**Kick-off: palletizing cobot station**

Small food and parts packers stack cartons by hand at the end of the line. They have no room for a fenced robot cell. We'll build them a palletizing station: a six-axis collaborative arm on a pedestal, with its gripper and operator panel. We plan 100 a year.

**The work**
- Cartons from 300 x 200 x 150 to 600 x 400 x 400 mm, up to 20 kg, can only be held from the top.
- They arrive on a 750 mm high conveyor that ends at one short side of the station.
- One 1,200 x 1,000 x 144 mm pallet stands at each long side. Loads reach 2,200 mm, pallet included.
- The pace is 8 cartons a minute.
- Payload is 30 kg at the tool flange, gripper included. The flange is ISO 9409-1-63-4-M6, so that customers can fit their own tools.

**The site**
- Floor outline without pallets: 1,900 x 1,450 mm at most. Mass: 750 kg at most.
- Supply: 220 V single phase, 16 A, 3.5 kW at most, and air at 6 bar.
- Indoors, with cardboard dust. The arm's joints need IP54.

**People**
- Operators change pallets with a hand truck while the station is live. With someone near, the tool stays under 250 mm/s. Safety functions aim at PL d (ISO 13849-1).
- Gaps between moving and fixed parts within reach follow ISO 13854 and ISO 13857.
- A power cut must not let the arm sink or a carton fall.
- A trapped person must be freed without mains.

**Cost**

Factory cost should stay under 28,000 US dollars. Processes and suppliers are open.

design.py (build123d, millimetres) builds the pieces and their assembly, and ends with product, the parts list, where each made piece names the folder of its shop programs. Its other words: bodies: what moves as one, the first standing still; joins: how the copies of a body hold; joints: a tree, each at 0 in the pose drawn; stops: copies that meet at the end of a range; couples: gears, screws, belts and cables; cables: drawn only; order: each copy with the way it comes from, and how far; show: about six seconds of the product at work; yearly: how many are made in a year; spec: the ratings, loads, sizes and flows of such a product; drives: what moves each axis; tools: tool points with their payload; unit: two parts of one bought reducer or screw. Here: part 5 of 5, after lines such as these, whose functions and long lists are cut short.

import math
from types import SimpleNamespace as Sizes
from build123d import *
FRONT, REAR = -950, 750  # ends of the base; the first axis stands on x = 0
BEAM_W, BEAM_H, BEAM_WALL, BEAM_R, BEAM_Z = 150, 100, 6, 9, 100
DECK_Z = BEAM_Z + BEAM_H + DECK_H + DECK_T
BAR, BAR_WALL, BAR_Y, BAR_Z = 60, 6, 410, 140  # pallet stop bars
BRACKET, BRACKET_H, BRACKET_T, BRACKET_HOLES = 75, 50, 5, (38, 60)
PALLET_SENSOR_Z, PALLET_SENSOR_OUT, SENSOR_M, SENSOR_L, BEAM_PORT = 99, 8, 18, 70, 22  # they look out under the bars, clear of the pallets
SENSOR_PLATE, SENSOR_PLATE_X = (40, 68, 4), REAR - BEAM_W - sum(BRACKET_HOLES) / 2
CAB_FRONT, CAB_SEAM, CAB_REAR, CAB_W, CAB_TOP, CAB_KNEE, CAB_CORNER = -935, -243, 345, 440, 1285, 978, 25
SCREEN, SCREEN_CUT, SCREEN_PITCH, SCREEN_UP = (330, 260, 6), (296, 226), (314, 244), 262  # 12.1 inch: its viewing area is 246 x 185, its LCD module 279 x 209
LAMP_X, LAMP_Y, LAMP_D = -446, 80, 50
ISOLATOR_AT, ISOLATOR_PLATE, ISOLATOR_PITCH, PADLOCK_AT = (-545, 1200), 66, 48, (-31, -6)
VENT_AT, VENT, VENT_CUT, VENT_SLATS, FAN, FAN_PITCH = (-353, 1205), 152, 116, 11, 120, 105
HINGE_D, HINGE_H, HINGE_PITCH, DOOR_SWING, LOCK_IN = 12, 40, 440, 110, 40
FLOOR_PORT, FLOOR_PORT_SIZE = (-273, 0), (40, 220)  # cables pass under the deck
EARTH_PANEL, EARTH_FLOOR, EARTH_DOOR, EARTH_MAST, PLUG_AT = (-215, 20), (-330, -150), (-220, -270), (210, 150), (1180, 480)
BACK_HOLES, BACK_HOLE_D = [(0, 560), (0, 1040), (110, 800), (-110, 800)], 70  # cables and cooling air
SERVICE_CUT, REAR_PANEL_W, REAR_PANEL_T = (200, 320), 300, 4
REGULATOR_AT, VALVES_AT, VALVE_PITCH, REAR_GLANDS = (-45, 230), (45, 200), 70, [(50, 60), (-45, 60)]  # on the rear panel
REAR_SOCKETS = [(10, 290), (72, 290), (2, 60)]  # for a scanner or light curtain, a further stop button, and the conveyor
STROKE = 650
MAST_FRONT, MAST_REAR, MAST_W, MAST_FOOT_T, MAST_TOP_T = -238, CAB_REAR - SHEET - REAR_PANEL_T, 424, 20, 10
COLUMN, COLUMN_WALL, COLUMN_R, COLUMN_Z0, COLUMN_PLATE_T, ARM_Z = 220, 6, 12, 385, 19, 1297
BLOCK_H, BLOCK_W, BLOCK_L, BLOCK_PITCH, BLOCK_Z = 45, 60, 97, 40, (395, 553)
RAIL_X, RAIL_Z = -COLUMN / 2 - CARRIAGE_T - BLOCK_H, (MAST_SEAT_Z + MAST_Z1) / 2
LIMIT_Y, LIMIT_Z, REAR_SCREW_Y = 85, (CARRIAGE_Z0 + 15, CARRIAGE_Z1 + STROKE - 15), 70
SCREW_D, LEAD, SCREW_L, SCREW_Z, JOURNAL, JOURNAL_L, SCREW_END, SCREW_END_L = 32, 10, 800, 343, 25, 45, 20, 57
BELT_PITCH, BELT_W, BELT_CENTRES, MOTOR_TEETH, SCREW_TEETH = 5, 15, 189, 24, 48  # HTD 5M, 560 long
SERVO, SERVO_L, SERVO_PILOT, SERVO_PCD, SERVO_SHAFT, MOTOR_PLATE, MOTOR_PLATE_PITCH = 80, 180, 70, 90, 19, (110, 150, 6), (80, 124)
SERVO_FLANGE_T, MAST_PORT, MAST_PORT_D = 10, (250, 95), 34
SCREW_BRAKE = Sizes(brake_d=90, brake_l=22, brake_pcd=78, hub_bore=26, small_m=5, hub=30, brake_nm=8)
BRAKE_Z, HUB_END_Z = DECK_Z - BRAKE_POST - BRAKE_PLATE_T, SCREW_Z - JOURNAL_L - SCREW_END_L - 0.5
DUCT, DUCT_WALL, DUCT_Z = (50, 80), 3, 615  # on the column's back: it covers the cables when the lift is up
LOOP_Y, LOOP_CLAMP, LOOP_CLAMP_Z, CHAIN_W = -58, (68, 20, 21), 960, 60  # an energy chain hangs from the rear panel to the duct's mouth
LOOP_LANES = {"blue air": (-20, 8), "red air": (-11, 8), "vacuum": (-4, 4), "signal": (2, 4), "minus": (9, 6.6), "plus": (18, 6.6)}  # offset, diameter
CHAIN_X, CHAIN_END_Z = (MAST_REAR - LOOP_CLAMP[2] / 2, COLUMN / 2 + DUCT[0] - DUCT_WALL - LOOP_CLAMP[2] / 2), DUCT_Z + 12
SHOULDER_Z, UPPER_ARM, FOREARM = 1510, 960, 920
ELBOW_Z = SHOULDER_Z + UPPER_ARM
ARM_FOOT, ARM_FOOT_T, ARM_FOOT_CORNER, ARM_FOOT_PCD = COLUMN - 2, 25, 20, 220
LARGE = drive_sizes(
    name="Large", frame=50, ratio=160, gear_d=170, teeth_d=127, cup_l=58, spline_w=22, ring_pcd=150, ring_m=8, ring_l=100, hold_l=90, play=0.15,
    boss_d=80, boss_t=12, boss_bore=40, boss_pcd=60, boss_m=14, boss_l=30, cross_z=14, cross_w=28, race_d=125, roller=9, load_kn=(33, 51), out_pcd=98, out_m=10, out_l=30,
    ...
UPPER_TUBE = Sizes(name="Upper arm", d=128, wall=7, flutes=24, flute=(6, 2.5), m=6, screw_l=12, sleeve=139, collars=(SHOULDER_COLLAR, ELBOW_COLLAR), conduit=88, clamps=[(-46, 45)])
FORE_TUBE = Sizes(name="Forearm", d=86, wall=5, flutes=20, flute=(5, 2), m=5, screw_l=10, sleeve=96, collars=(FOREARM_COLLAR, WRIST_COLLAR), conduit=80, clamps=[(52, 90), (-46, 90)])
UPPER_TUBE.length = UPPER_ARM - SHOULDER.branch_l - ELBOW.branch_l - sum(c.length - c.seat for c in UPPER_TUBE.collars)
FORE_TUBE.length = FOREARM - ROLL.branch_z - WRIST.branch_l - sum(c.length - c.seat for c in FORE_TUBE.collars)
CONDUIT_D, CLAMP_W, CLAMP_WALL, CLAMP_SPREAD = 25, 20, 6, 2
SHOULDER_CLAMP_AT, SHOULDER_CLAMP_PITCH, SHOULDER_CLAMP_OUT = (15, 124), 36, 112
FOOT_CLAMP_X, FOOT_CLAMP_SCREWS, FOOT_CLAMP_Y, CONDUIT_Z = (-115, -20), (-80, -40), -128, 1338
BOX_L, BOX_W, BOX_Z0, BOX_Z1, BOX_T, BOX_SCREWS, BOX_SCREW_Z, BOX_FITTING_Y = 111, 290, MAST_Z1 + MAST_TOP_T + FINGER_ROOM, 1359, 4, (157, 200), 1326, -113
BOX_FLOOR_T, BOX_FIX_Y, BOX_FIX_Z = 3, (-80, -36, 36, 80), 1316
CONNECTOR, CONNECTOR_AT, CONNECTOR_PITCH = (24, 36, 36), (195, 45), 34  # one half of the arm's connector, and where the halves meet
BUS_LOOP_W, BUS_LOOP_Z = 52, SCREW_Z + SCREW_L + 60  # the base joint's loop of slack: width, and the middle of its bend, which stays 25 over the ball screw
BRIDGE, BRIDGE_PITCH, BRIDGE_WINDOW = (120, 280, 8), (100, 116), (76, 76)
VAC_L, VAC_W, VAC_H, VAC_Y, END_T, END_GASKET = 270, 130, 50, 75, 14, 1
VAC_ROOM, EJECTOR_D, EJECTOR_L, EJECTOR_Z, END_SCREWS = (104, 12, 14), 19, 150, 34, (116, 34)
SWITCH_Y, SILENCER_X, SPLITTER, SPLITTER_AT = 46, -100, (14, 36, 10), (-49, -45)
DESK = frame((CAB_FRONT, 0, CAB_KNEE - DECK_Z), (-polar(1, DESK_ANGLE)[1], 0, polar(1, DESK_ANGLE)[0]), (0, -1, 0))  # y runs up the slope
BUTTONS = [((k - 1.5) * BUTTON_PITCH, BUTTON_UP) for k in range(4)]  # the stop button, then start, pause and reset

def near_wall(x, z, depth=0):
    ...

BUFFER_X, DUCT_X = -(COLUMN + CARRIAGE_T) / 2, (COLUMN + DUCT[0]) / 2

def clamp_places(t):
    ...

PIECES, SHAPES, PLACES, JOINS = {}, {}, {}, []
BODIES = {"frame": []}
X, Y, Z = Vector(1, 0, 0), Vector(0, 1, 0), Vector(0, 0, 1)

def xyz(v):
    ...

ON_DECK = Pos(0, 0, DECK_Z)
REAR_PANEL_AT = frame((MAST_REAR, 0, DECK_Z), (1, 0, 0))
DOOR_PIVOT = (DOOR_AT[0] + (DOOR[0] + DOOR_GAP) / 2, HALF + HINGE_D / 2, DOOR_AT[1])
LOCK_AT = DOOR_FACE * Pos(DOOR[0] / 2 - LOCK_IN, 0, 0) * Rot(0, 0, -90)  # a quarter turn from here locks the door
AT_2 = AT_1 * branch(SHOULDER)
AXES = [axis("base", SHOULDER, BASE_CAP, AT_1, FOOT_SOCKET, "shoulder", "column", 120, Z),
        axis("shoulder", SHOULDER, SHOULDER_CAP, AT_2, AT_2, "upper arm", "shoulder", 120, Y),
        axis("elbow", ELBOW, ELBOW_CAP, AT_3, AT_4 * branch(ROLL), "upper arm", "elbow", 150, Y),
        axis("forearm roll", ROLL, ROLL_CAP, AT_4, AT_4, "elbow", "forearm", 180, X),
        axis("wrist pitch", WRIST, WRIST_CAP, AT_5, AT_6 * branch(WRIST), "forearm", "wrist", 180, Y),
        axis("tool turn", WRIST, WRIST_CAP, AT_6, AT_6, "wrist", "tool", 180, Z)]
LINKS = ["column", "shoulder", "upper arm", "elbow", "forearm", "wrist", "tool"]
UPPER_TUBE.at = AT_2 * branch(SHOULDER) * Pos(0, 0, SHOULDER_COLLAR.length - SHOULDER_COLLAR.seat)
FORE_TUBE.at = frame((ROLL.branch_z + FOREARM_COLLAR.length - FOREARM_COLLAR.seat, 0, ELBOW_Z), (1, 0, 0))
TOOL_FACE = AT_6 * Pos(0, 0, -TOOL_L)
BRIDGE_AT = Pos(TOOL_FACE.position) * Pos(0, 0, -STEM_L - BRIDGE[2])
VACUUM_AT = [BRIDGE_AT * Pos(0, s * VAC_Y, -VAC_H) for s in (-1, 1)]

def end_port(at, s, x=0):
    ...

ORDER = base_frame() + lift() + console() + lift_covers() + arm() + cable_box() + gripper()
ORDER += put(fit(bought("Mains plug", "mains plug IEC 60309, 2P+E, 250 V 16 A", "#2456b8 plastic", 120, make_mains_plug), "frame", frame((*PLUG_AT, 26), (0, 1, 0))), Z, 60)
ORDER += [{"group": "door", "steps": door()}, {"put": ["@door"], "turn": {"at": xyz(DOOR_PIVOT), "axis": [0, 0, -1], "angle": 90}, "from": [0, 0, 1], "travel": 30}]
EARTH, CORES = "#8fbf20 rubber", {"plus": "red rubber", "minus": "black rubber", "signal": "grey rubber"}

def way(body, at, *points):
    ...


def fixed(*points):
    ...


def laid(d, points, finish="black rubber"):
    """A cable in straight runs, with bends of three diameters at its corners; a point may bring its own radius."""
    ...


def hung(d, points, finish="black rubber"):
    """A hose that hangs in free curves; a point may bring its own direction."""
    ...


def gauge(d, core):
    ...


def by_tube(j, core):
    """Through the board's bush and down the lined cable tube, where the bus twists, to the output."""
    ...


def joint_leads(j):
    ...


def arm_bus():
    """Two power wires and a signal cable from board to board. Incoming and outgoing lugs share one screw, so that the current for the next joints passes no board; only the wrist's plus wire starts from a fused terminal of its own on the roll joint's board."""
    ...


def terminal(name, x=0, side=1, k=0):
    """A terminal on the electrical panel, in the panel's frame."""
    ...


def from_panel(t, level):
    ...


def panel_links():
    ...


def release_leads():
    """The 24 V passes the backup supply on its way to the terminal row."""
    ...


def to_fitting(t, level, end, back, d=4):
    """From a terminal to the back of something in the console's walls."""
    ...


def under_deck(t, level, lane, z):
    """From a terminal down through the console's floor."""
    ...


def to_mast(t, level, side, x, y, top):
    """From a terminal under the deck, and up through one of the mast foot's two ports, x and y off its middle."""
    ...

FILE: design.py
def station_cables():
    t, desk, wall, duct = terminal, ON_DECK * DESK, ON_DECK * near_wall(*ISOLATOR_AT), DECK_Z - 60
    port_x, port_y = MAST_PORT
    cables = [to_fitting(t("Motion controller", 32), 130, desk * Pos(0, SCREEN_UP), 38, 7), to_fitting(t("Breaker", 0), 160, wall * Pos(0, -15), 64, 8), to_fitting(t("Safety controller", 1), 140, desk * Pos(BUTTONS[0]), 46, 5)]
    cables += [to_fitting(start, 100 + 15 * k, desk * Pos(p), 37) for k, (start, p) in enumerate(zip((t("inputs", -24), t("inputs", -17), t("Safety controller", 2)), BUTTONS[1:]))]
    cables += [to_fitting(t("outputs", 8 * s), 140 + 20 * s, Pos(LAMP_X, s * LAMP_Y, CAB_TOP), 16) for s in (-1, 1)]
    cables += [to_fitting(t("Terminal row", 0), 110, ON_DECK * near_wall(*VENT_AT), 27)]
    for x, z, hole in zip((11, 18), LIMIT_Z, BACK_HOLES):  # the lift's limit switches
        tail = RAIL_X + BLOCK_H - 3 - SENSOR_L
        cables.append(laid(3, from_panel(t("inputs", x), 200) + fixed((CAB_SEAM - 40, *hole), (CAB_SEAM + 18, *hole), (CAB_SEAM + 18, LIMIT_Y, z), (tail, LIMIT_Y, z)), "grey rubber"))
    for s in (-1, 1):  # the pallet sensors
        x, tail = REAR - 3 * BEAM_W / 4, s * (BAR_Y - BAR / 2 - BRACKET_T + PALLET_SENSOR_OUT - SENSOR_L)
        outside = [(REAR - BEAM_W - 25, 4 * s, BAR_Z), (REAR - BEAM_W - 25, 70 * s, BAR_Z), (SENSOR_PLATE_X, tail - 60 * s, PALLET_SENSOR_Z), (SENSOR_PLATE_X, tail, PALLET_SENSOR_Z)]
        cables.append(laid(4, under_deck(t("inputs", 2 * s), 180 + 4 * s, 72 * s, duct) + fixed((x - 120, 72 * s, duct), (x, 4 * s, duct), (x, 4 * s, BAR_Z), *outside)))
    for d, start, level, x, y, z, finish in ((8, t("Lift drive", 4), 248, 5, 8, SERVO_L - 63, "orange rubber"), (6, t("Lift drive", -4), 232, 10, -3, SERVO_L - 44, "green rubber"),
                                             (4, t("Brake relay", 0, -1), 175, -6, 8, SERVO_L - 53, "grey rubber")):  # the lift motor, its encoder and its brake
        cables.append(laid(d, to_mast(start, level, -1, x, y, z) + fixed((port_x + 45, 0, DECK_Z + z), (BELT_CENTRES + SERVO / 2 + 16, 0, DECK_Z + z)), finish))
    z = BRAKE_Z - SCREW_BRAKE.brake_l + 6  # the ball screw's brake
    cables.append(laid(4, under_deck(t("Brake relay", 0, -1), 160, 20, z) + fixed((-SCREW_BRAKE.brake_d, 0, z), (-SCREW_BRAKE.brake_d / 2, 0, z)), "grey rubber"))
    routes = ((t("Safety controller", 0), 190, 1, 1, -9), (t("Safety controller", 3), 205, 1, -6, -7), (t("conveyor"), 195, -1, 3, -10))
    for (y, z), route in zip(REAR_SOCKETS, routes):
        cables.append(laid(6, to_mast(*route, z) + fixed((MAST_REAR - 50, y, DECK_Z + z), (MAST_REAR + REAR_PANEL_T - 12, y, DECK_Z + z)), "grey rubber"))
    y, z = REAR_GLANDS[1][0], DECK_Z + REAR_GLANDS[1][1]  # the mains cord, three cores of 2.5 mm2
    lane, low = 5 - port_y, duct - 16
    cord = way("frame", wall, (0, 15, -64), (0, 15, -330)) + fixed((FLOOR_PORT[0], lane + 15, DECK_Z + 150), (FLOOR_PORT[0], lane + 15, low), (0, lane, low), (port_x - 7, lane, low), (port_x - 7, lane, z), (MAST_REAR - 45, y, z), (CAB_REAR + 70, y, z))
    cables.append(laid(11, cord + fixed((CAB_REAR + 150, -40, DECK_Z + 6), (REAR + 40, -40, DECK_Z + 6), (REAR + 200, 20, 6), (PLUG_AT[0], 120, 6), (PLUG_AT[0], PLUG_AT[1] - 100, 26), (*PLUG_AT, 26))))
    mast, floor, panel = [way("frame", p, (50, 0, 60), (50, 0, 3), (20, 0, 3)) for p in PLACES["Earth lug"][:3]]  # the earth wires
    to_lug = to_mast(t("Terminal row", 0, -1), 135, 1, -11, -2, MAST_FOOT_T + 60)
    from_cord = way("frame", wall, (0, 15, -64), (0, 15, -170)) + from_panel(t("Terminal row", 6), 150)[::-1]
    cables += [laid(4, run, EARTH) for run in (from_cord, from_panel(t("Terminal row", 1, -1), 80) + panel, from_panel(t("Terminal row", 3, -1), 120) + floor, to_lug + mast)]
    strap = way("door", PLACES["Earth lug"][3], (20, 0, 3), (40, 0, 30)) + fixed((-330, 140, 450), (-315, 60, 370), (EARTH_FLOOR[0], EARTH_FLOOR[1] + 70, DECK_Z + 15)) + floor[-1:]
    cables.append(hung(4, strap, EARTH))
    valves = way("frame", REAR_PANEL_AT * Pos(VALVES_AT), (14, 50, -85), (14, 50, -58))
    return cables + [laid(4, to_mast(t("outputs", 20), 210, 1, 8, -6, 200) + valves, "grey rubber")]


def chain_run(y):
    """The energy chain's line, from its bracket on the rear panel to the one in the duct."""
    r = (CHAIN_X[0] - CHAIN_X[1]) / 2
    return [("frame", Vector(CHAIN_X[0], y, DUCT_Z - 5 - r), r), ("column", Vector(CHAIN_X[1], y, DUCT_Z - 5 - r), r)]


def lift_loop(lane):
    """Up through the clamp on the rear panel, over into the energy chain beside it, and up the duct."""
    x, y = CHAIN_X[0], LOOP_Y + LOOP_LANES[lane][0]
    over = [("frame", Vector(x, s * y, LOOP_CLAMP_Z + LOOP_CLAMP[1] + abs(y)), abs(y)) for s in (-1, 1)]
    return fixed((x, -y, LOOP_CLAMP_Z - 120)) + over + chain_run(y) + way("column", Pos(), (CHAIN_X[1], y, DUCT_Z + 100))


def energy_chain():
    sides, end = [LOOP_Y + s * CHAIN_W / 2 for s in (-1, 1)], LOOP_CLAMP[1] / 2
    return [laid(12, fixed((CHAIN_X[0], y, LOOP_CLAMP_Z - end)) + chain_run(y) + way("column", Pos(), (CHAIN_X[1], y, CHAIN_END_Z - end)), "black plastic") for y in sides]

def rising_cables():
    column = lambda *points: way("column", Pos(), *points)
    up_duct = lambda lane, z: lift_loop(lane) + column((DUCT_X, LOOP_Y + LOOP_LANES[lane][0], z))
    (x, y), half, cables = CONNECTOR_AT, CONNECTOR[1], []
    # The trunk ends in the arm's socket; the arm's own tail runs from its plug through the foot's gland, hangs in a loop in the column's head, and rises into the base joint
    for core, start, level, port, z, (u, v) in (("plus", 5, 150, (-7, 6), 0, (0, -3.4)), ("minus", 6, 165, (0, 9), 1, (0, 3.4)), ("signal", 7, 180, (7, 7), -1, (4.6, 0))):
        d, z = gauge(LARGE, core), BOX_Z0 + BOX_FLOOR_T + CONNECTOR[2] / 2 + 4 + 8 * z
        cables.append(laid(d, to_mast(terminal("Terminal row", start, -1), level, 1, *port, 330) + up_duct(core, z) + column((x, y - half - 25, z), (x, y - half, z)), CORES[core]))
        lane = by_tube(AXES[0], core)[-1][1]
        tail = column((x, y + half, z), (x, y + half + 25, z), (x - 46, y + half + 25, z), (x - 46, u, CONDUIT_Z + v))
        up, r = BUS_LOOP_W - lane.X, BUS_LOOP_W / 2 - lane.X
        tail += column((up, u, CONDUIT_Z + v)) + [("column", Vector(at, lane.Y, BUS_LOOP_Z - r), r) for at in (up, lane.X)]
        cables.append(laid(d, tail + by_tube(AXES[0], core)[::-1], CORES[core]))
    into_conduit = lambda lane, a, b: up_duct(lane, BOX_Z0 - 10) + column((DUCT_X + 45, BOX_FITTING_Y + a + 45, CONDUIT_Z + b), (DUCT_X + 45, BOX_FITTING_Y + a, CONDUIT_Z + b), (ARM_FOOT / 2 - 30, BOX_FITTING_Y + a, CONDUIT_Z + b))
    cables.append(laid(4, to_mast(terminal("inputs", 25), 165, 1, 11, 1, 330) + into_conduit("vacuum", 0, 6)))
    valves = REAR_PANEL_AT * Pos(VALVES_AT)
    for lane, s, finish in (("blue air", 1, "#1a35c8 rubber"), ("red air", -1, "#d8344a rubber")):
        cables.append(laid(8, way("frame", valves, (14 * s, 67, -42), (14 * s, 170, -42)) + into_conduit(lane, -4.1 * s, -1.5), finish))
    (x, y), (u, v) = REGULATOR_AT, REAR_GLANDS[0]
    air = way("frame", REAR_PANEL_AT, (x + 38, y, 26), (x + 70, y, 26), (u, v, 70), (u, v, -50), (VALVES_AT[0], VALVES_AT[1] - 90, -13), (VALVES_AT[0], VALVES_AT[1] - 45, -13))
    return cables + [laid(10, air, "#1a35c8 rubber")] + energy_chain()


def conduit():
    """Air and the vacuum switches' lead run outside the arm, with a loop for each joint."""
    free = lambda body, *points: way(body, Pos(), *points)
    eye = lambda body, at, heading, *offsets: [(body, at.position + heading * a, heading) for a in offsets or (-CLAMP_W / 2, CLAMP_W / 2)]
    upper, = [UPPER_TUBE.at * p * Pos(UPPER_TUBE.conduit, 0) for p in clamp_places(UPPER_TUBE)]
    near, far = [FORE_TUBE.at * p * Pos(FORE_TUBE.conduit, 0) for p in clamp_places(FORE_TUBE)]
    end = Vector(FOREARM + 14, -150, ELBOW_Z - 72)
    path = eye("column", Pos(ARM_FOOT / 2 - 32, BOX_FITTING_Y, CONDUIT_Z), -X, 0) + eye("column", Pos(0, FOOT_CLAMP_Y, CONDUIT_Z), -X, -FOOT_CLAMP_X[1], -FOOT_CLAMP_X[0])
    path += free("column", (-263, -150, 1370), (-370, -165, 1392), (-466, -175, 1379), (-583, -175, 1344), (-672, -140, 1314), (-702, -50, 1301), (-661, 30, 1310), (-516, 120, 1348))
    path += free("shoulder", (-323, 190, 1404), (-175, 235, 1448)) + eye("upper arm", AT_2 * Pos(SHOULDER_CLAMP_AT[0], -SHOULDER_CLAMP_OUT, SHOULDER_CLAMP_AT[1]), Z)
    path += free("upper arm", (-110, 205, 1650), (-92, 205, 1790), (-82, 221, 1930), (-82, 240, 2110)) + eye("upper arm", upper, Z) + free("upper arm", (-104, 300, 2427), (-156, 290, 2525))
    path += free("elbow", (-171, 260, 2613), (-129, 220, 2675), (-59, 170, 2700), (29, 110, 2668), (90, 35, 2585)) + eye("forearm", near, X) + free("forearm", (420, 0, 2545), (670, 0, 2527)) + eye("forearm", far, X)
    path += free("forearm", (846, 50, 2532), (824, 90, 2453), (711, 90, 2419), (613, 90, 2444), (620, 55, 2530), (679, -15, 2554), (764, -70, 2531), (849, -120, 2476)) + [("forearm", end, Vector(0.7, -0.2, -0.7))]
    hoses = [hung(CONDUIT_D, path, "#15161a rubber")]
    # The hoses are 700 and 745 long and the lead 620: with the wrist bent to -110 degrees their ends stand 570 and 495 apart at most, at any turn of the tool
    bows = [(1055, -85, 2320), (1255, 50, 2290), (1245, 115, 2215)], [(1030, -100, 2310), (1215, 60, 2275), (1260, 185, 2235)]
    for at, via, finish in zip(VACUUM_AT, bows, ("#d8344a rubber", "#1a35c8 rubber")):
        mouth = (end_port(at, 1) * Pos(12, 0, 14)).position
        hoses.append(hung(8, [("forearm", end, Vector(0.7, -0.2, -0.7))] + free("tool", *via) + [("tool", mouth + X * 20, -X), ("tool", mouth, -X)], finish))
    splitter = BRIDGE_AT.position + Vector(*SPLITTER_AT, BRIDGE[2] + SPLITTER[2])  # the switches' leads meet by the tool's axis, and one lead goes on
    for at, side in zip(VACUUM_AT, (-1, 1)):
        top, port = (end_port(at, -1, -side * SWITCH_Y) * Pos(0, 0, 24)).position, splitter + Vector(0, 12 * side, 8)
        hoses.append(hung(3, [("tool", port, Z), ("tool", (port + top) / 2 + Z * 28, -X), ("tool", top, -Z)]))
    mouth = splitter + Vector(0, -SPLITTER[1] / 2, -SPLITTER[2] / 2)
    hoses.append(hung(4, [("forearm", end, Vector(0.7, -0.2, -0.7))] + free("tool", (915, -125, 2280), (755, -145, 2195), (745, -50, 2175), (850, 15, 2182)) + [("tool", mouth, Y)]))
    return hoses


def copies(name):
    make, *sizes = SHAPES[name]
    piece = make(*sizes)
    return [place * piece for place in PLACES[name]]


if __name__ == "__main__":
    assembly = Compound(children=[
        *copies("Deck plate"),  # Deck plate
        *copies("Deck rail"),  # Deck rail
        *copies("Deck end"),  # Deck end
        *copies("Deck tie"),  # Deck tie
        *copies("Bed bar"),  # Bed bar
        *copies("Front beam"),  # Front beam
        *copies("Foot plate"),  # Foot plate
        *copies("Beam cap"),  # Beam cap
        *copies("Anchor pad"),  # Anchor pad
        *copies("Rear beam"),  # Rear beam
        *copies("Levelling foot"),  # Levelling foot
        *copies("Foot sole"),  # Foot sole
        *copies("Nut M20"),  # Nut M20
        *copies("Pallet bar"),  # Pallet bar
        *copies("Bar bracket"),  # Bar bracket
        *copies("Bar tab"),  # Bar tab
        *copies("Sensor plate"),  # Sensor plate
        *copies("Pallet sensor"),  # Pallet sensor
        *copies("Panel nut M18"),  # Panel nut M18
        *copies("Beam grommet"),  # Beam grommet
        *copies("Belt guard"),  # Belt guard
        *copies("Mast foot"),  # Mast foot
        *copies("Rail plate"),  # Rail plate
        *copies("Mast side"),  # Mast side
        *copies("Dowel 10x24"),  # Dowel 10x24
        *copies("Mast grommet"),  # Mast grommet
        *copies("Guide rail"),  # Guide rail
        *copies("Guide block"),  # Guide block
        *copies("Proximity switch"),  # Proximity switch
        *copies("Buffer"),  # Buffer
        *copies("Thrust case"),  # Thrust case
        *copies("Ball screw"),  # Ball screw
        *copies("Thrust bearing outer"),  # Thrust bearing outer
        *copies("Thrust bearing inner"),  # Thrust bearing inner
        *copies("Thrust cover"),  # Thrust cover
        *copies("Lock nut"),  # Lock nut
        *copies("Motor plate"),  # Motor plate
        *copies("Washer M6"),  # Washer M6
        *copies("Lift motor"),  # Lift motor
        *copies("Lift motor shaft"),  # Lift motor shaft
        *copies("Key"),  # Key
        *copies("Screw pulley"),  # Screw pulley
        *copies("Motor pulley"),  # Motor pulley
        *copies("Belt"),  # Belt
        *copies("End washer"),  # End washer
        *copies("Standoff M6x40"),  # Standoff M6x40
        *copies("Brake plate"),  # Brake plate
        *copies("Screw brake"),  # Screw brake
        *copies("Screw brake disc"),  # Screw brake disc
        *copies("Lock washer"),  # Lock washer
        *copies("Earth lug"),  # Earth lug
        *copies("Column"),  # Column
        *copies("Nut plate"),  # Nut plate
        *copies("Arm plate"),  # Arm plate
        *copies("Carriage"),  # Carriage
        *copies("Cable duct"),  # Cable duct
        *copies("Moving chain bracket"),  # Moving chain bracket
        *copies("Ball nut"),  # Ball nut
        *copies("Mast top"),  # Mast top
        *copies("Column wiper"),  # Column wiper
        *copies("Console shell"),  # Console shell
        *copies("Console top"),  # Console top
        *copies("Console floor"),  # Console floor
        *copies("Console back"),  # Console back
        *copies("Panel bar"),  # Panel bar
        *copies("Door stop"),  # Door stop
        *copies("Hinge pin half"),  # Hinge pin half
        *copies("Earth stud"),  # Earth stud
        *copies("Door pad"),  # Door pad
        *copies("Wall grommet"),  # Wall grommet
        *copies("Touchscreen"),  # Touchscreen
        *copies("Stop legend"),  # Stop legend
        *copies("Stop button"),  # Stop button
        *copies("Push button"),  # Push button
        *copies("Lamp base"),  # Lamp base
        *copies("Lamp dome"),  # Lamp dome
        *copies("Panel nut M22"),  # Panel nut M22
        *copies("Isolator"),  # Isolator
        *copies("Isolator plate"),  # Isolator plate
        *copies("Isolator knob"),  # Isolator knob
        *copies("Louvre"),  # Louvre
        *copies("Fan"),  # Fan
        *copies("Nut M5"),  # Nut M5
        *copies("Floor grommet"),  # Floor grommet
        *copies("Electrical panel"),  # Electrical panel
        *copies("Motion controller"),  # Motion controller
        *copies("Arm supply"),  # Arm supply
        *copies("Lift drive"),  # Lift drive
        *copies("Mains filter"),  # Mains filter
        *copies("Control supply"),  # Control supply
        *copies("Braking shunt"),  # Braking shunt
        *copies("Mounting rail"),  # Mounting rail
        *copies("Breaker"),  # Breaker
        *copies("Contactor"),  # Contactor
        *copies("Safety controller"),  # Safety controller
        *copies("Brake relay"),  # Brake relay
        *copies("Terminal row"),  # Terminal row
        *copies("Standoff M3x10"),  # Standoff M3x10
        *copies("Safety board"),  # Safety board
        *copies("Backup supply"),  # Backup supply
        *copies("Release pendant"),  # Release pendant
        *copies("Pot magnet"),  # Pot magnet
        *copies("Rear panel"),  # Rear panel
        *copies("Air regulator"),  # Air regulator
        *copies("Valve block"),  # Valve block
        *copies("Cable gland"),  # Cable gland
        *copies("Field socket"),  # Field socket
        *copies("Panel nut M20"),  # Panel nut M20
        *copies("Loop clamp"),  # Loop clamp
        *copies("Fixed chain bracket"),  # Fixed chain bracket
        *copies("Near cover"),  # Near cover
        *copies("Far cover"),  # Far cover
        *copies("Arm foot"),  # Arm foot
        *copies("Shoulder housing"),  # Shoulder housing
        *copies("Dowel 6x32"),  # Dowel 6x32
        *copies("Large output bearing outer"),  # Large output bearing outer
        *copies("Large output bearing inner"),  # Large output bearing inner
        *copies("Large flexspline"),  # Large flexspline
        *copies("Large gear case"),  # Large gear case
        *copies("Dowel 6x14"),  # Dowel 6x14
        *copies("Large circular spline"),  # Large circular spline
        *copies("Large motor case"),  # Large motor case
        *copies("Large stator"),  # Large stator
        *copies("Large rotor shaft"),  # Large rotor shaft
        *copies("Large rotor"),  # Large rotor
        *copies("Large rotor bearing outer"),  # Large rotor bearing outer
        *copies("Large rotor bearing inner"),  # Large rotor bearing inner
        *copies("Large lead grommet"),  # Large lead grommet
        *copies("Large wave spring"),  # Large wave spring
        *copies("Large end plate"),  # Large end plate
        *copies("Standoff M4x40"),  # Standoff M4x40
        *copies("Large wave generator"),  # Large wave generator
        *copies("Large tube seal"),  # Large tube seal
        *copies("Large brake"),  # Large brake
        *copies("Large brake disc"),  # Large brake disc
        *copies("Large rotor ring"),  # Large rotor ring
        *copies("Large seal"),  # Large seal
        *copies("Large output flange"),  # Large output flange
        *copies("Large cable tube"),  # Large cable tube
        *copies("Large cable liner"),  # Large cable liner
        *copies("Large output ring"),  # Large output ring
        *copies("Large board seat"),  # Large board seat
        *copies("Large tube bearing outer"),  # Large tube bearing outer
        *copies("Large tube bearing inner"),  # Large tube bearing inner
        *copies("Large encoder"),  # Large encoder
        *copies("Standoff M4x6"),  # Standoff M4x6
        *copies("Large thermal pad"),  # Large thermal pad
        *copies("Large drive board"),  # Large drive board
        *copies("Large cable bush"),  # Large cable bush
        *copies("Standoff M4x15"),  # Standoff M4x15
        *copies("Shoulder gasket"),  # Shoulder gasket
        *copies("Base cap"),  # Base cap
        *copies("Sealing washer M4"),  # Sealing washer M4
        *copies("Shoulder cap"),  # Shoulder cap
        *copies("Shoulder clamp"),  # Shoulder clamp
        *copies("Upper arm tube"),  # Upper arm tube
        *copies("Shoulder collar"),  # Shoulder collar
        *copies("Elbow collar"),  # Elbow collar
        *copies("Dowel 5x12"),  # Dowel 5x12
        *copies("Upper arm clamp"),  # Upper arm clamp
        *copies("Elbow housing"),  # Elbow housing
        *copies("Dowel 5x28"),  # Dowel 5x28
        *copies("Medium output bearing outer"),  # Medium output bearing outer
        *copies("Medium output bearing inner"),  # Medium output bearing inner
        *copies("Medium flexspline"),  # Medium flexspline
        *copies("Medium gear case"),  # Medium gear case
        *copies("Medium circular spline"),  # Medium circular spline
        *copies("Medium motor case"),  # Medium motor case
        *copies("Medium stator"),  # Medium stator
        *copies("Medium rotor shaft"),  # Medium rotor shaft
        *copies("Medium rotor"),  # Medium rotor
        *copies("Medium rotor bearing outer"),  # Medium rotor bearing outer
        *copies("Medium rotor bearing inner"),  # Medium rotor bearing inner
        *copies("Medium lead grommet"),  # Medium lead grommet
        *copies("Medium wave spring"),  # Medium wave spring
        *copies("Medium end plate"),  # Medium end plate
        *copies("Medium wave generator"),  # Medium wave generator
        *copies("Medium tube seal"),  # Medium tube seal
        *copies("Medium brake"),  # Medium brake
        *copies("Medium brake disc"),  # Medium brake disc
        *copies("Medium rotor ring"),  # Medium rotor ring
        *copies("Medium seal"),  # Medium seal
        *copies("Medium output flange"),  # Medium output flange
        *copies("Medium cable tube"),  # Medium cable tube
        *copies("Medium cable liner"),  # Medium cable liner
        *copies("Medium output ring"),  # Medium output ring
        *copies("Medium board seat"),  # Medium board seat
        *copies("Medium tube bearing outer"),  # Medium tube bearing outer
        *copies("Medium tube bearing inner"),  # Medium tube bearing inner
        *copies("Medium encoder"),  # Medium encoder
        *copies("Medium thermal pad"),  # Medium thermal pad
        *copies("Medium drive board"),  # Medium drive board
        *copies("Medium cable bush"),  # Medium cable bush
        *copies("Elbow gasket"),  # Elbow gasket
        *copies("Elbow cap"),  # Elbow cap
        *copies("Roll housing"),  # Roll housing
        *copies("Wrist feed bush"),  # Wrist feed bush
        *copies("Roll gasket"),  # Roll gasket
        *copies("Roll cap"),  # Roll cap
        *copies("Forearm tube"),  # Forearm tube
        *copies("Forearm collar"),  # Forearm collar
        *copies("Wrist collar"),  # Wrist collar
        *copies("Dowel 3x8"),  # Dowel 3x8
        *copies("Forearm clamp"),  # Forearm clamp
        *copies("Wrist housing"),  # Wrist housing
        *copies("Dowel 3x16"),  # Dowel 3x16
        *copies("Small output bearing outer"),  # Small output bearing outer
        *copies("Small output bearing inner"),  # Small output bearing inner
        *copies("Small flexspline"),  # Small flexspline
        *copies("Small gear case"),  # Small gear case
        *copies("Small circular spline"),  # Small circular spline
        *copies("Small motor case"),  # Small motor case
        *copies("Small stator"),  # Small stator
        *copies("Small rotor shaft"),  # Small rotor shaft
        *copies("Small rotor"),  # Small rotor
        *copies("Small rotor bearing outer"),  # Small rotor bearing outer
        *copies("Small rotor bearing inner"),  # Small rotor bearing inner
        *copies("Small lead grommet"),  # Small lead grommet
        *copies("Small wave spring"),  # Small wave spring
        *copies("Small end plate"),  # Small end plate
        *copies("Standoff M3x35"),  # Standoff M3x35
        *copies("Small wave generator"),  # Small wave generator
        *copies("Small tube seal"),  # Small tube seal
        *copies("Small brake"),  # Small brake
        *copies("Small brake disc"),  # Small brake disc
        *copies("Small rotor ring"),  # Small rotor ring
        *copies("Small seal"),  # Small seal
        *copies("Small output flange"),  # Small output flange
        *copies("Small cable tube"),  # Small cable tube
        *copies("Small cable liner"),  # Small cable liner
        *copies("Small output ring"),  # Small output ring
        *copies("Small board seat"),  # Small board seat
        *copies("Small tube bearing outer"),  # Small tube bearing outer
        *copies("Small tube bearing inner"),  # Small tube bearing inner
        *copies("Small encoder"),  # Small encoder
        *copies("Standoff M3x5"),  # Standoff M3x5
        *copies("Small thermal pad"),  # Small thermal pad
        *copies("Small drive board"),  # Small drive board
        *copies("Small cable bush"),  # Small cable bush
        *copies("Wrist gasket"),  # Wrist gasket
        *copies("Wrist cap"),  # Wrist cap
        *copies("Sealing washer M3"),  # Sealing washer M3
        *copies("Tool flange"),  # Tool flange
        *copies("Cable box"),  # Cable box
        *copies("Box floor"),  # Box floor
        *copies("Conduit fitting"),  # Conduit fitting
        *copies("Panel nut M25"),  # Panel nut M25
        *copies("Foot gland"),  # Foot gland
        *copies("Arm socket"),  # Arm socket
        *copies("Arm plug"),  # Arm plug
        *copies("Box lid"),  # Box lid
        *copies("Foot clamp"),  # Foot clamp
        *copies("Stem"),  # Stem
        *copies("Bridge"),  # Bridge
        *copies("Vacuum bar"),  # Vacuum bar
        *copies("Ejector"),  # Ejector
        *copies("End gasket"),  # End gasket
        *copies("Rear end"),  # Rear end
        *copies("Front end"),  # Front end
        *copies("Air elbow"),  # Air elbow
        *copies("Vacuum switch"),  # Vacuum switch
        *copies("Silencer"),  # Silencer
        *copies("Cup nipple"),  # Cup nipple
        *copies("Vacuum cup"),  # Vacuum cup
        *copies("Lead splitter"),  # Lead splitter
        *copies("Mains plug"),  # Mains plug
        *copies("Door"),  # Door
        *copies("Hinge eye half"),  # Hinge eye half
        *copies("Lock body"),  # Lock body
        *copies("Lock barrel"),  # Lock barrel
        *copies("Lock tongue"),  # Lock tongue
        *copies("Button screw M4x16"),  # Button screw M4x16
        *copies("Button screw M4x6"),  # Button screw M4x6
        *copies("Button screw M4x8"),  # Button screw M4x8
        *copies("Button screw M5x12"),  # Button screw M5x12
        *copies("Button screw M5x16"),  # Button screw M5x16
        *copies("Button screw M5x8"),  # Button screw M5x8
        *copies("Cap screw M10x20"),  # Cap screw M10x20
        *copies("Cap screw M10x30"),  # Cap screw M10x30
        *copies("Cap screw M12x45"),  # Cap screw M12x45
        *copies("Cap screw M14x30"),  # Cap screw M14x30
        *copies("Cap screw M3x25"),  # Cap screw M3x25
        *copies("Cap screw M3x6"),  # Cap screw M3x6
        *copies("Cap screw M3x8"),  # Cap screw M3x8
        *copies("Cap screw M4x10"),  # Cap screw M4x10
        *copies("Cap screw M4x12"),  # Cap screw M4x12
        *copies("Cap screw M4x16"),  # Cap screw M4x16
        *copies("Cap screw M4x30"),  # Cap screw M4x30
        *copies("Cap screw M4x35"),  # Cap screw M4x35
        *copies("Cap screw M4x50"),  # Cap screw M4x50
        *copies("Cap screw M4x55"),  # Cap screw M4x55
        *copies("Cap screw M4x6"),  # Cap screw M4x6
        *copies("Cap screw M5x10"),  # Cap screw M5x10
        *copies("Cap screw M5x12"),  # Cap screw M5x12
        *copies("Cap screw M5x16"),  # Cap screw M5x16
        *copies("Cap screw M5x20"),  # Cap screw M5x20
        *copies("Cap screw M5x30"),  # Cap screw M5x30
        *copies("Cap screw M5x8"),  # Cap screw M5x8
        *copies("Cap screw M6x12"),  # Cap screw M6x12
        *copies("Cap screw M6x14"),  # Cap screw M6x14
        *copies("Cap screw M6x16"),  # Cap screw M6x16
        *copies("Cap screw M6x20"),  # Cap screw M6x20
        *copies("Cap screw M6x30"),  # Cap screw M6x30
        *copies("Cap screw M6x40"),  # Cap screw M6x40
        *copies("Cap screw M6x75"),  # Cap screw M6x75
        *copies("Cap screw M6x80"),  # Cap screw M6x80
        *copies("Cap screw M8x100"),  # Cap screw M8x100
        *copies("Cap screw M8x25"),  # Cap screw M8x25
        *copies("Cap screw M8x30"),  # Cap screw M8x30
        *copies("Cap screw M8x90"),  # Cap screw M8x90
        *copies("Countersunk screw M4x12"),  # Countersunk screw M4x12
        *copies("Countersunk screw M5x10"),  # Countersunk screw M5x10
        *copies("Countersunk screw M5x16"),  # Countersunk screw M5x16
        *copies("Countersunk screw M5x20"),  # Countersunk screw M5x20
        *copies("Countersunk screw M6x12"),  # Countersunk screw M6x12
        *copies("Countersunk screw M6x20"),  # Countersunk screw M6x20
        *copies("Countersunk screw M8x25"),  # Countersunk screw M8x25
        *copies("Countersunk screw M8x40"),  # Countersunk screw M8x40
        *copies("Set screw M3x3"),  # Set screw M3x3
        *copies("Set screw M5x6"),  # Set screw M5x6
    ])


def hinge(name, on, moves, at, about, **more):
    return {"name": name, "type": "hinge", "on": on, "moves": moves, "at": xyz(at), "axis": xyz(about), **more}


product = {
    "name": "Collaborative palletizing robot on its lifting column and console",
    "yearly": 100,
    "pieces": PIECES,
    "bodies": BODIES,
    "joins": JOINS,
    "joints": [
        {"name": "lift", "type": "slide", "on": "frame", "moves": "column", "at": [0, 0, COLUMN_Z0], "axis": [0, 0, 1], "range": [0, STROKE]},
        hinge("ball screw", "frame", "ball screw", (0, 0, SCREW_Z), Z),
        hinge("lift rotor", "frame", "lift rotor", (BELT_CENTRES, 0, DECK_Z), Z),
        # These are the drives' ranges. The controller also keeps the arm off itself and the station, and with this gripper's conduit and hoses
        # it holds the base within 180 degrees each way, the forearm roll within 90, the wrist pitch between -110 and 40, and the tool between -180 and 90, so that no hose winds round the stem
        *[hinge(j.name, on, moves, j.at.position, j.about, range=[-360, 360]) for j, on, moves in zip(AXES, LINKS, LINKS[1:])],
        *[hinge(j.rotor, j.housed, j.rotor, (j.at * Pos(0, 0, j.h.drive.stator_z)).position, j.about) for j in AXES],
        hinge("door", "frame", "door", DOOR_PIVOT, -Z, range=[0, DOOR_SWING], holds_by="hand"),
        hinge("door lock", "door", "door lock", LOCK_AT.position, Y, range=[0, 90], holds_by=["Lock body-1", "Lock barrel-1"])],
    "stops": [{"joint": "lift", "at": 0, "between": ["Carriage-1", "Buffer-1"]}, {"joint": "lift", "at": STROKE, "between": ["Carriage-1", "Buffer-3"]},
              {"joint": "door", "at": 0, "between": ["Door-1", "Door pad-1"]}, {"joint": "door", "at": DOOR_SWING, "between": ["Hinge eye half-1", "Hinge pin half-1"]}],
    "couples": [
        {"follows": "ball screw", "drive": "lift", "ratio": -360 / LEAD, "between": ["Ball screw-1", "Ball nut-1"], "unit": True},
        {"follows": "lift rotor", "drive": "ball screw", "between": ["Motor pulley-1", "Screw pulley-1"], "belt": "Belt-1"},
        *[{"follows": j.rotor, "drive": j.name, "ratio": j.h.drive.ratio * (1 if j.housed == moves else -1), "between": j.cam + j.cup, "unit": True} for j, moves in zip(AXES, LINKS[1:])]],
    "drives": [
        {"joint": "lift", "by": ["Lift motor-1", "Lift motor shaft-1"], "rated": 2500, "peak": 7500, "speed": 200, "brake": True},
        *[{"joint": j.name, "by": j.stator + j.magnets, "rated": j.h.drive.rated, "peak": j.h.drive.peak, "speed": j.speed, "brake": True} for j in AXES]],
    # The payload is what the flange carries, the gripper included; it is worked with the tool pointing down
    "tools": [{"on": "Tool flange-1", "at": xyz(TOOL_FACE.position), "payload_kg": 30}],
    # Rails: 220 V 16 A from the mains cord, through isolator and breaker; behind the filter, two contactors in series feed arm supply and lift drive.
    #   48 V 62.5 A from the arm supply; the controller shares that current among the axes. 24 V 14.6 A from the control supply, ahead of the contactors, through the backup supply (10 A, 20 minutes).
    # Arm power: 63 A fuse, 10 mm2 wire (73 A), the arm's connector (110 A) and screw terminals (85 A) on the four large boards in turn.
    #   The forearm roll's board feeds the two wrist boards through a 15 A fuse, by 1.5 mm2 (24 A) and terminals of 50 A.
    #   The braking shunt lies on the arm's side of the 63 A fuse. It takes 9.7 kW at 54 V; all six axes braking at peak torque from full speed return 9.2 kW, and 3 kJ in all.
    #   With 3 V lost in the wires, the boards then see 57 V, under their capacitors' 63.
    # Arm signals: CAN, and three 24 V lines from the terminal row, which return by the minus wire: logic (2 A fuse), gate drivers (2 A) and brakes (4 A), in cores of 0.5 mm2.
    #   For the wrist's cores of 0.14 mm2 (2 A) the forearm roll's board fuses them again: logic and gate drivers 0.5 A each, brakes 1.25 A (they draw 0.83).
    #   A board drives its motor (110, 85 or 25 A peak; 55, 37 or 7 A rms at rated torque; orange leads) and its brake, and reads its two encoder rings (grey leads).
    # Twist: the bus is rope-lay robot wire for 540 degrees a metre, loose in the liners and tied nowhere between a bush and the next board or gland.
    #   That leaves 680 mm for the base's 360 degrees, 400 each for shoulder and elbow, which meet other links within 120 and 160, 900 for the forearm roll and 280 for the wrist pitch's 150.
    # Lift: the lift drive feeds the motor (orange cable) and reads its encoder (green cable); the motion controller leads it by EtherCAT.
    #   Its brake signal works the brake relay, which passes the 24 V brake line (2 A fuse) to the motor's brake and the ball screw's (grey leads).
    # Monitoring, PL d, category 3: each drive board has two processors. One takes position and speed from the motor's ring, the other from the output's; both read the phase currents.
    #   They compare their results, and each signs its own CANopen Safety frames. The second can switch off the gate drivers and close the brake by itself.
    #   From these frames and the lift drive's, the safety controller checks axis limits, torque against the arm's model, and the tool's speed (250 mm/s while the slow zone is occupied).
    #   A limit passed, a mismatch or 20 ms without a frame is a stop. The motion controller has no say in it.
    # Stop: the safety controller takes both channels of the stop button and of the two upper rear sockets (protective stop and slow zone; a further stop button).
    #   It asks for a quick stop and watches the ramp; the longest, a loaded descent at full reach, takes 0.73 s. At standstill, as soon as an axis leaves its ramp, or after 1 s,
    #   it opens the gate line, the brake line, both channels of the lift drive's safe torque off, and both contactors.
    #   So the bridges are dead and all eight brakes close, whatever the firmware does and whatever the motors feed back into the 48 V rail.
    #   It closes again only when the reset button is pressed and let go, and only if both contactors' mirror contacts have closed.
    # Brake release, without drive power or mains: while the pendant's button is held, its NO contact feeds the arm's brake line from the backup supply (2 A fuse), past the safety controller,
    #   and its NC contacts keep gate line and contactors open. The selector names the one joint whose board opens its brake, so one person holds the pendant and pushes that link.
    #   Over 10 degrees a second the board closes the brake again, so a loaded joint sinks in steps. If its processors are dead, a button on the board, under the cap, works the coil directly.
    # Safety board, 24 V: it reports the safety controller's state, and takes start and pause, two limit switches, two pallet sensors, two vacuum switches and the
    #   conveyor's four signals (lower rear socket). Its outputs work the lamps' six colours, two valves and two conveyor signals.
    #   The valves are energised to let go, so a carton stays held after a stop or a power cut.
    # Touchscreen: 24 V and data from the motion controller. Fan: 24 V from the terminal row. Earth: cord to terminal row, and on to panel, cabinet, door and mast.
    "cables": panel_links() + release_leads() + station_cables() + rising_cables() + arm_bus() + [lead for j in AXES for lead in joint_leads(j)] + conduit(),
    "order": ORDER,
    "show": [
        {"move": {"shoulder": 35, "elbow": 15, "wrist pitch": -50}, "seconds": 1},
        {"move": {"lift": 330, "shoulder": 5, "elbow": 5, "wrist pitch": -10}, "seconds": 1.7},
        {"move": {"base": -100, "shoulder": 30, "elbow": 20, "wrist pitch": -50, "tool turn": -80}, "seconds": 1.3},
        {"move": {"base": -30, "shoulder": 0, "elbow": 0, "forearm roll": 20, "wrist pitch": 0, "tool turn": -30}, "seconds": 1},
        {"move": {"lift": 0, "base": 0, "forearm roll": 0, "tool turn": 0}, "seconds": 1.7}],
    "spec": {"grams": 600000, "volts": 220, "watts": 3500, "mates": [["Tool flange-1", "PCD 63"]],
             "flows": [{"of": "air", "bar": 6, "in": xyz((end_port(at, 1) * Pos(0, 0, EJECTOR_Z - VAC_H)).position), "out": xyz((at * Pos(SILENCER_X, 0, EJECTOR_Z)).position), "bore": 2} for at in VACUUM_AT]}}
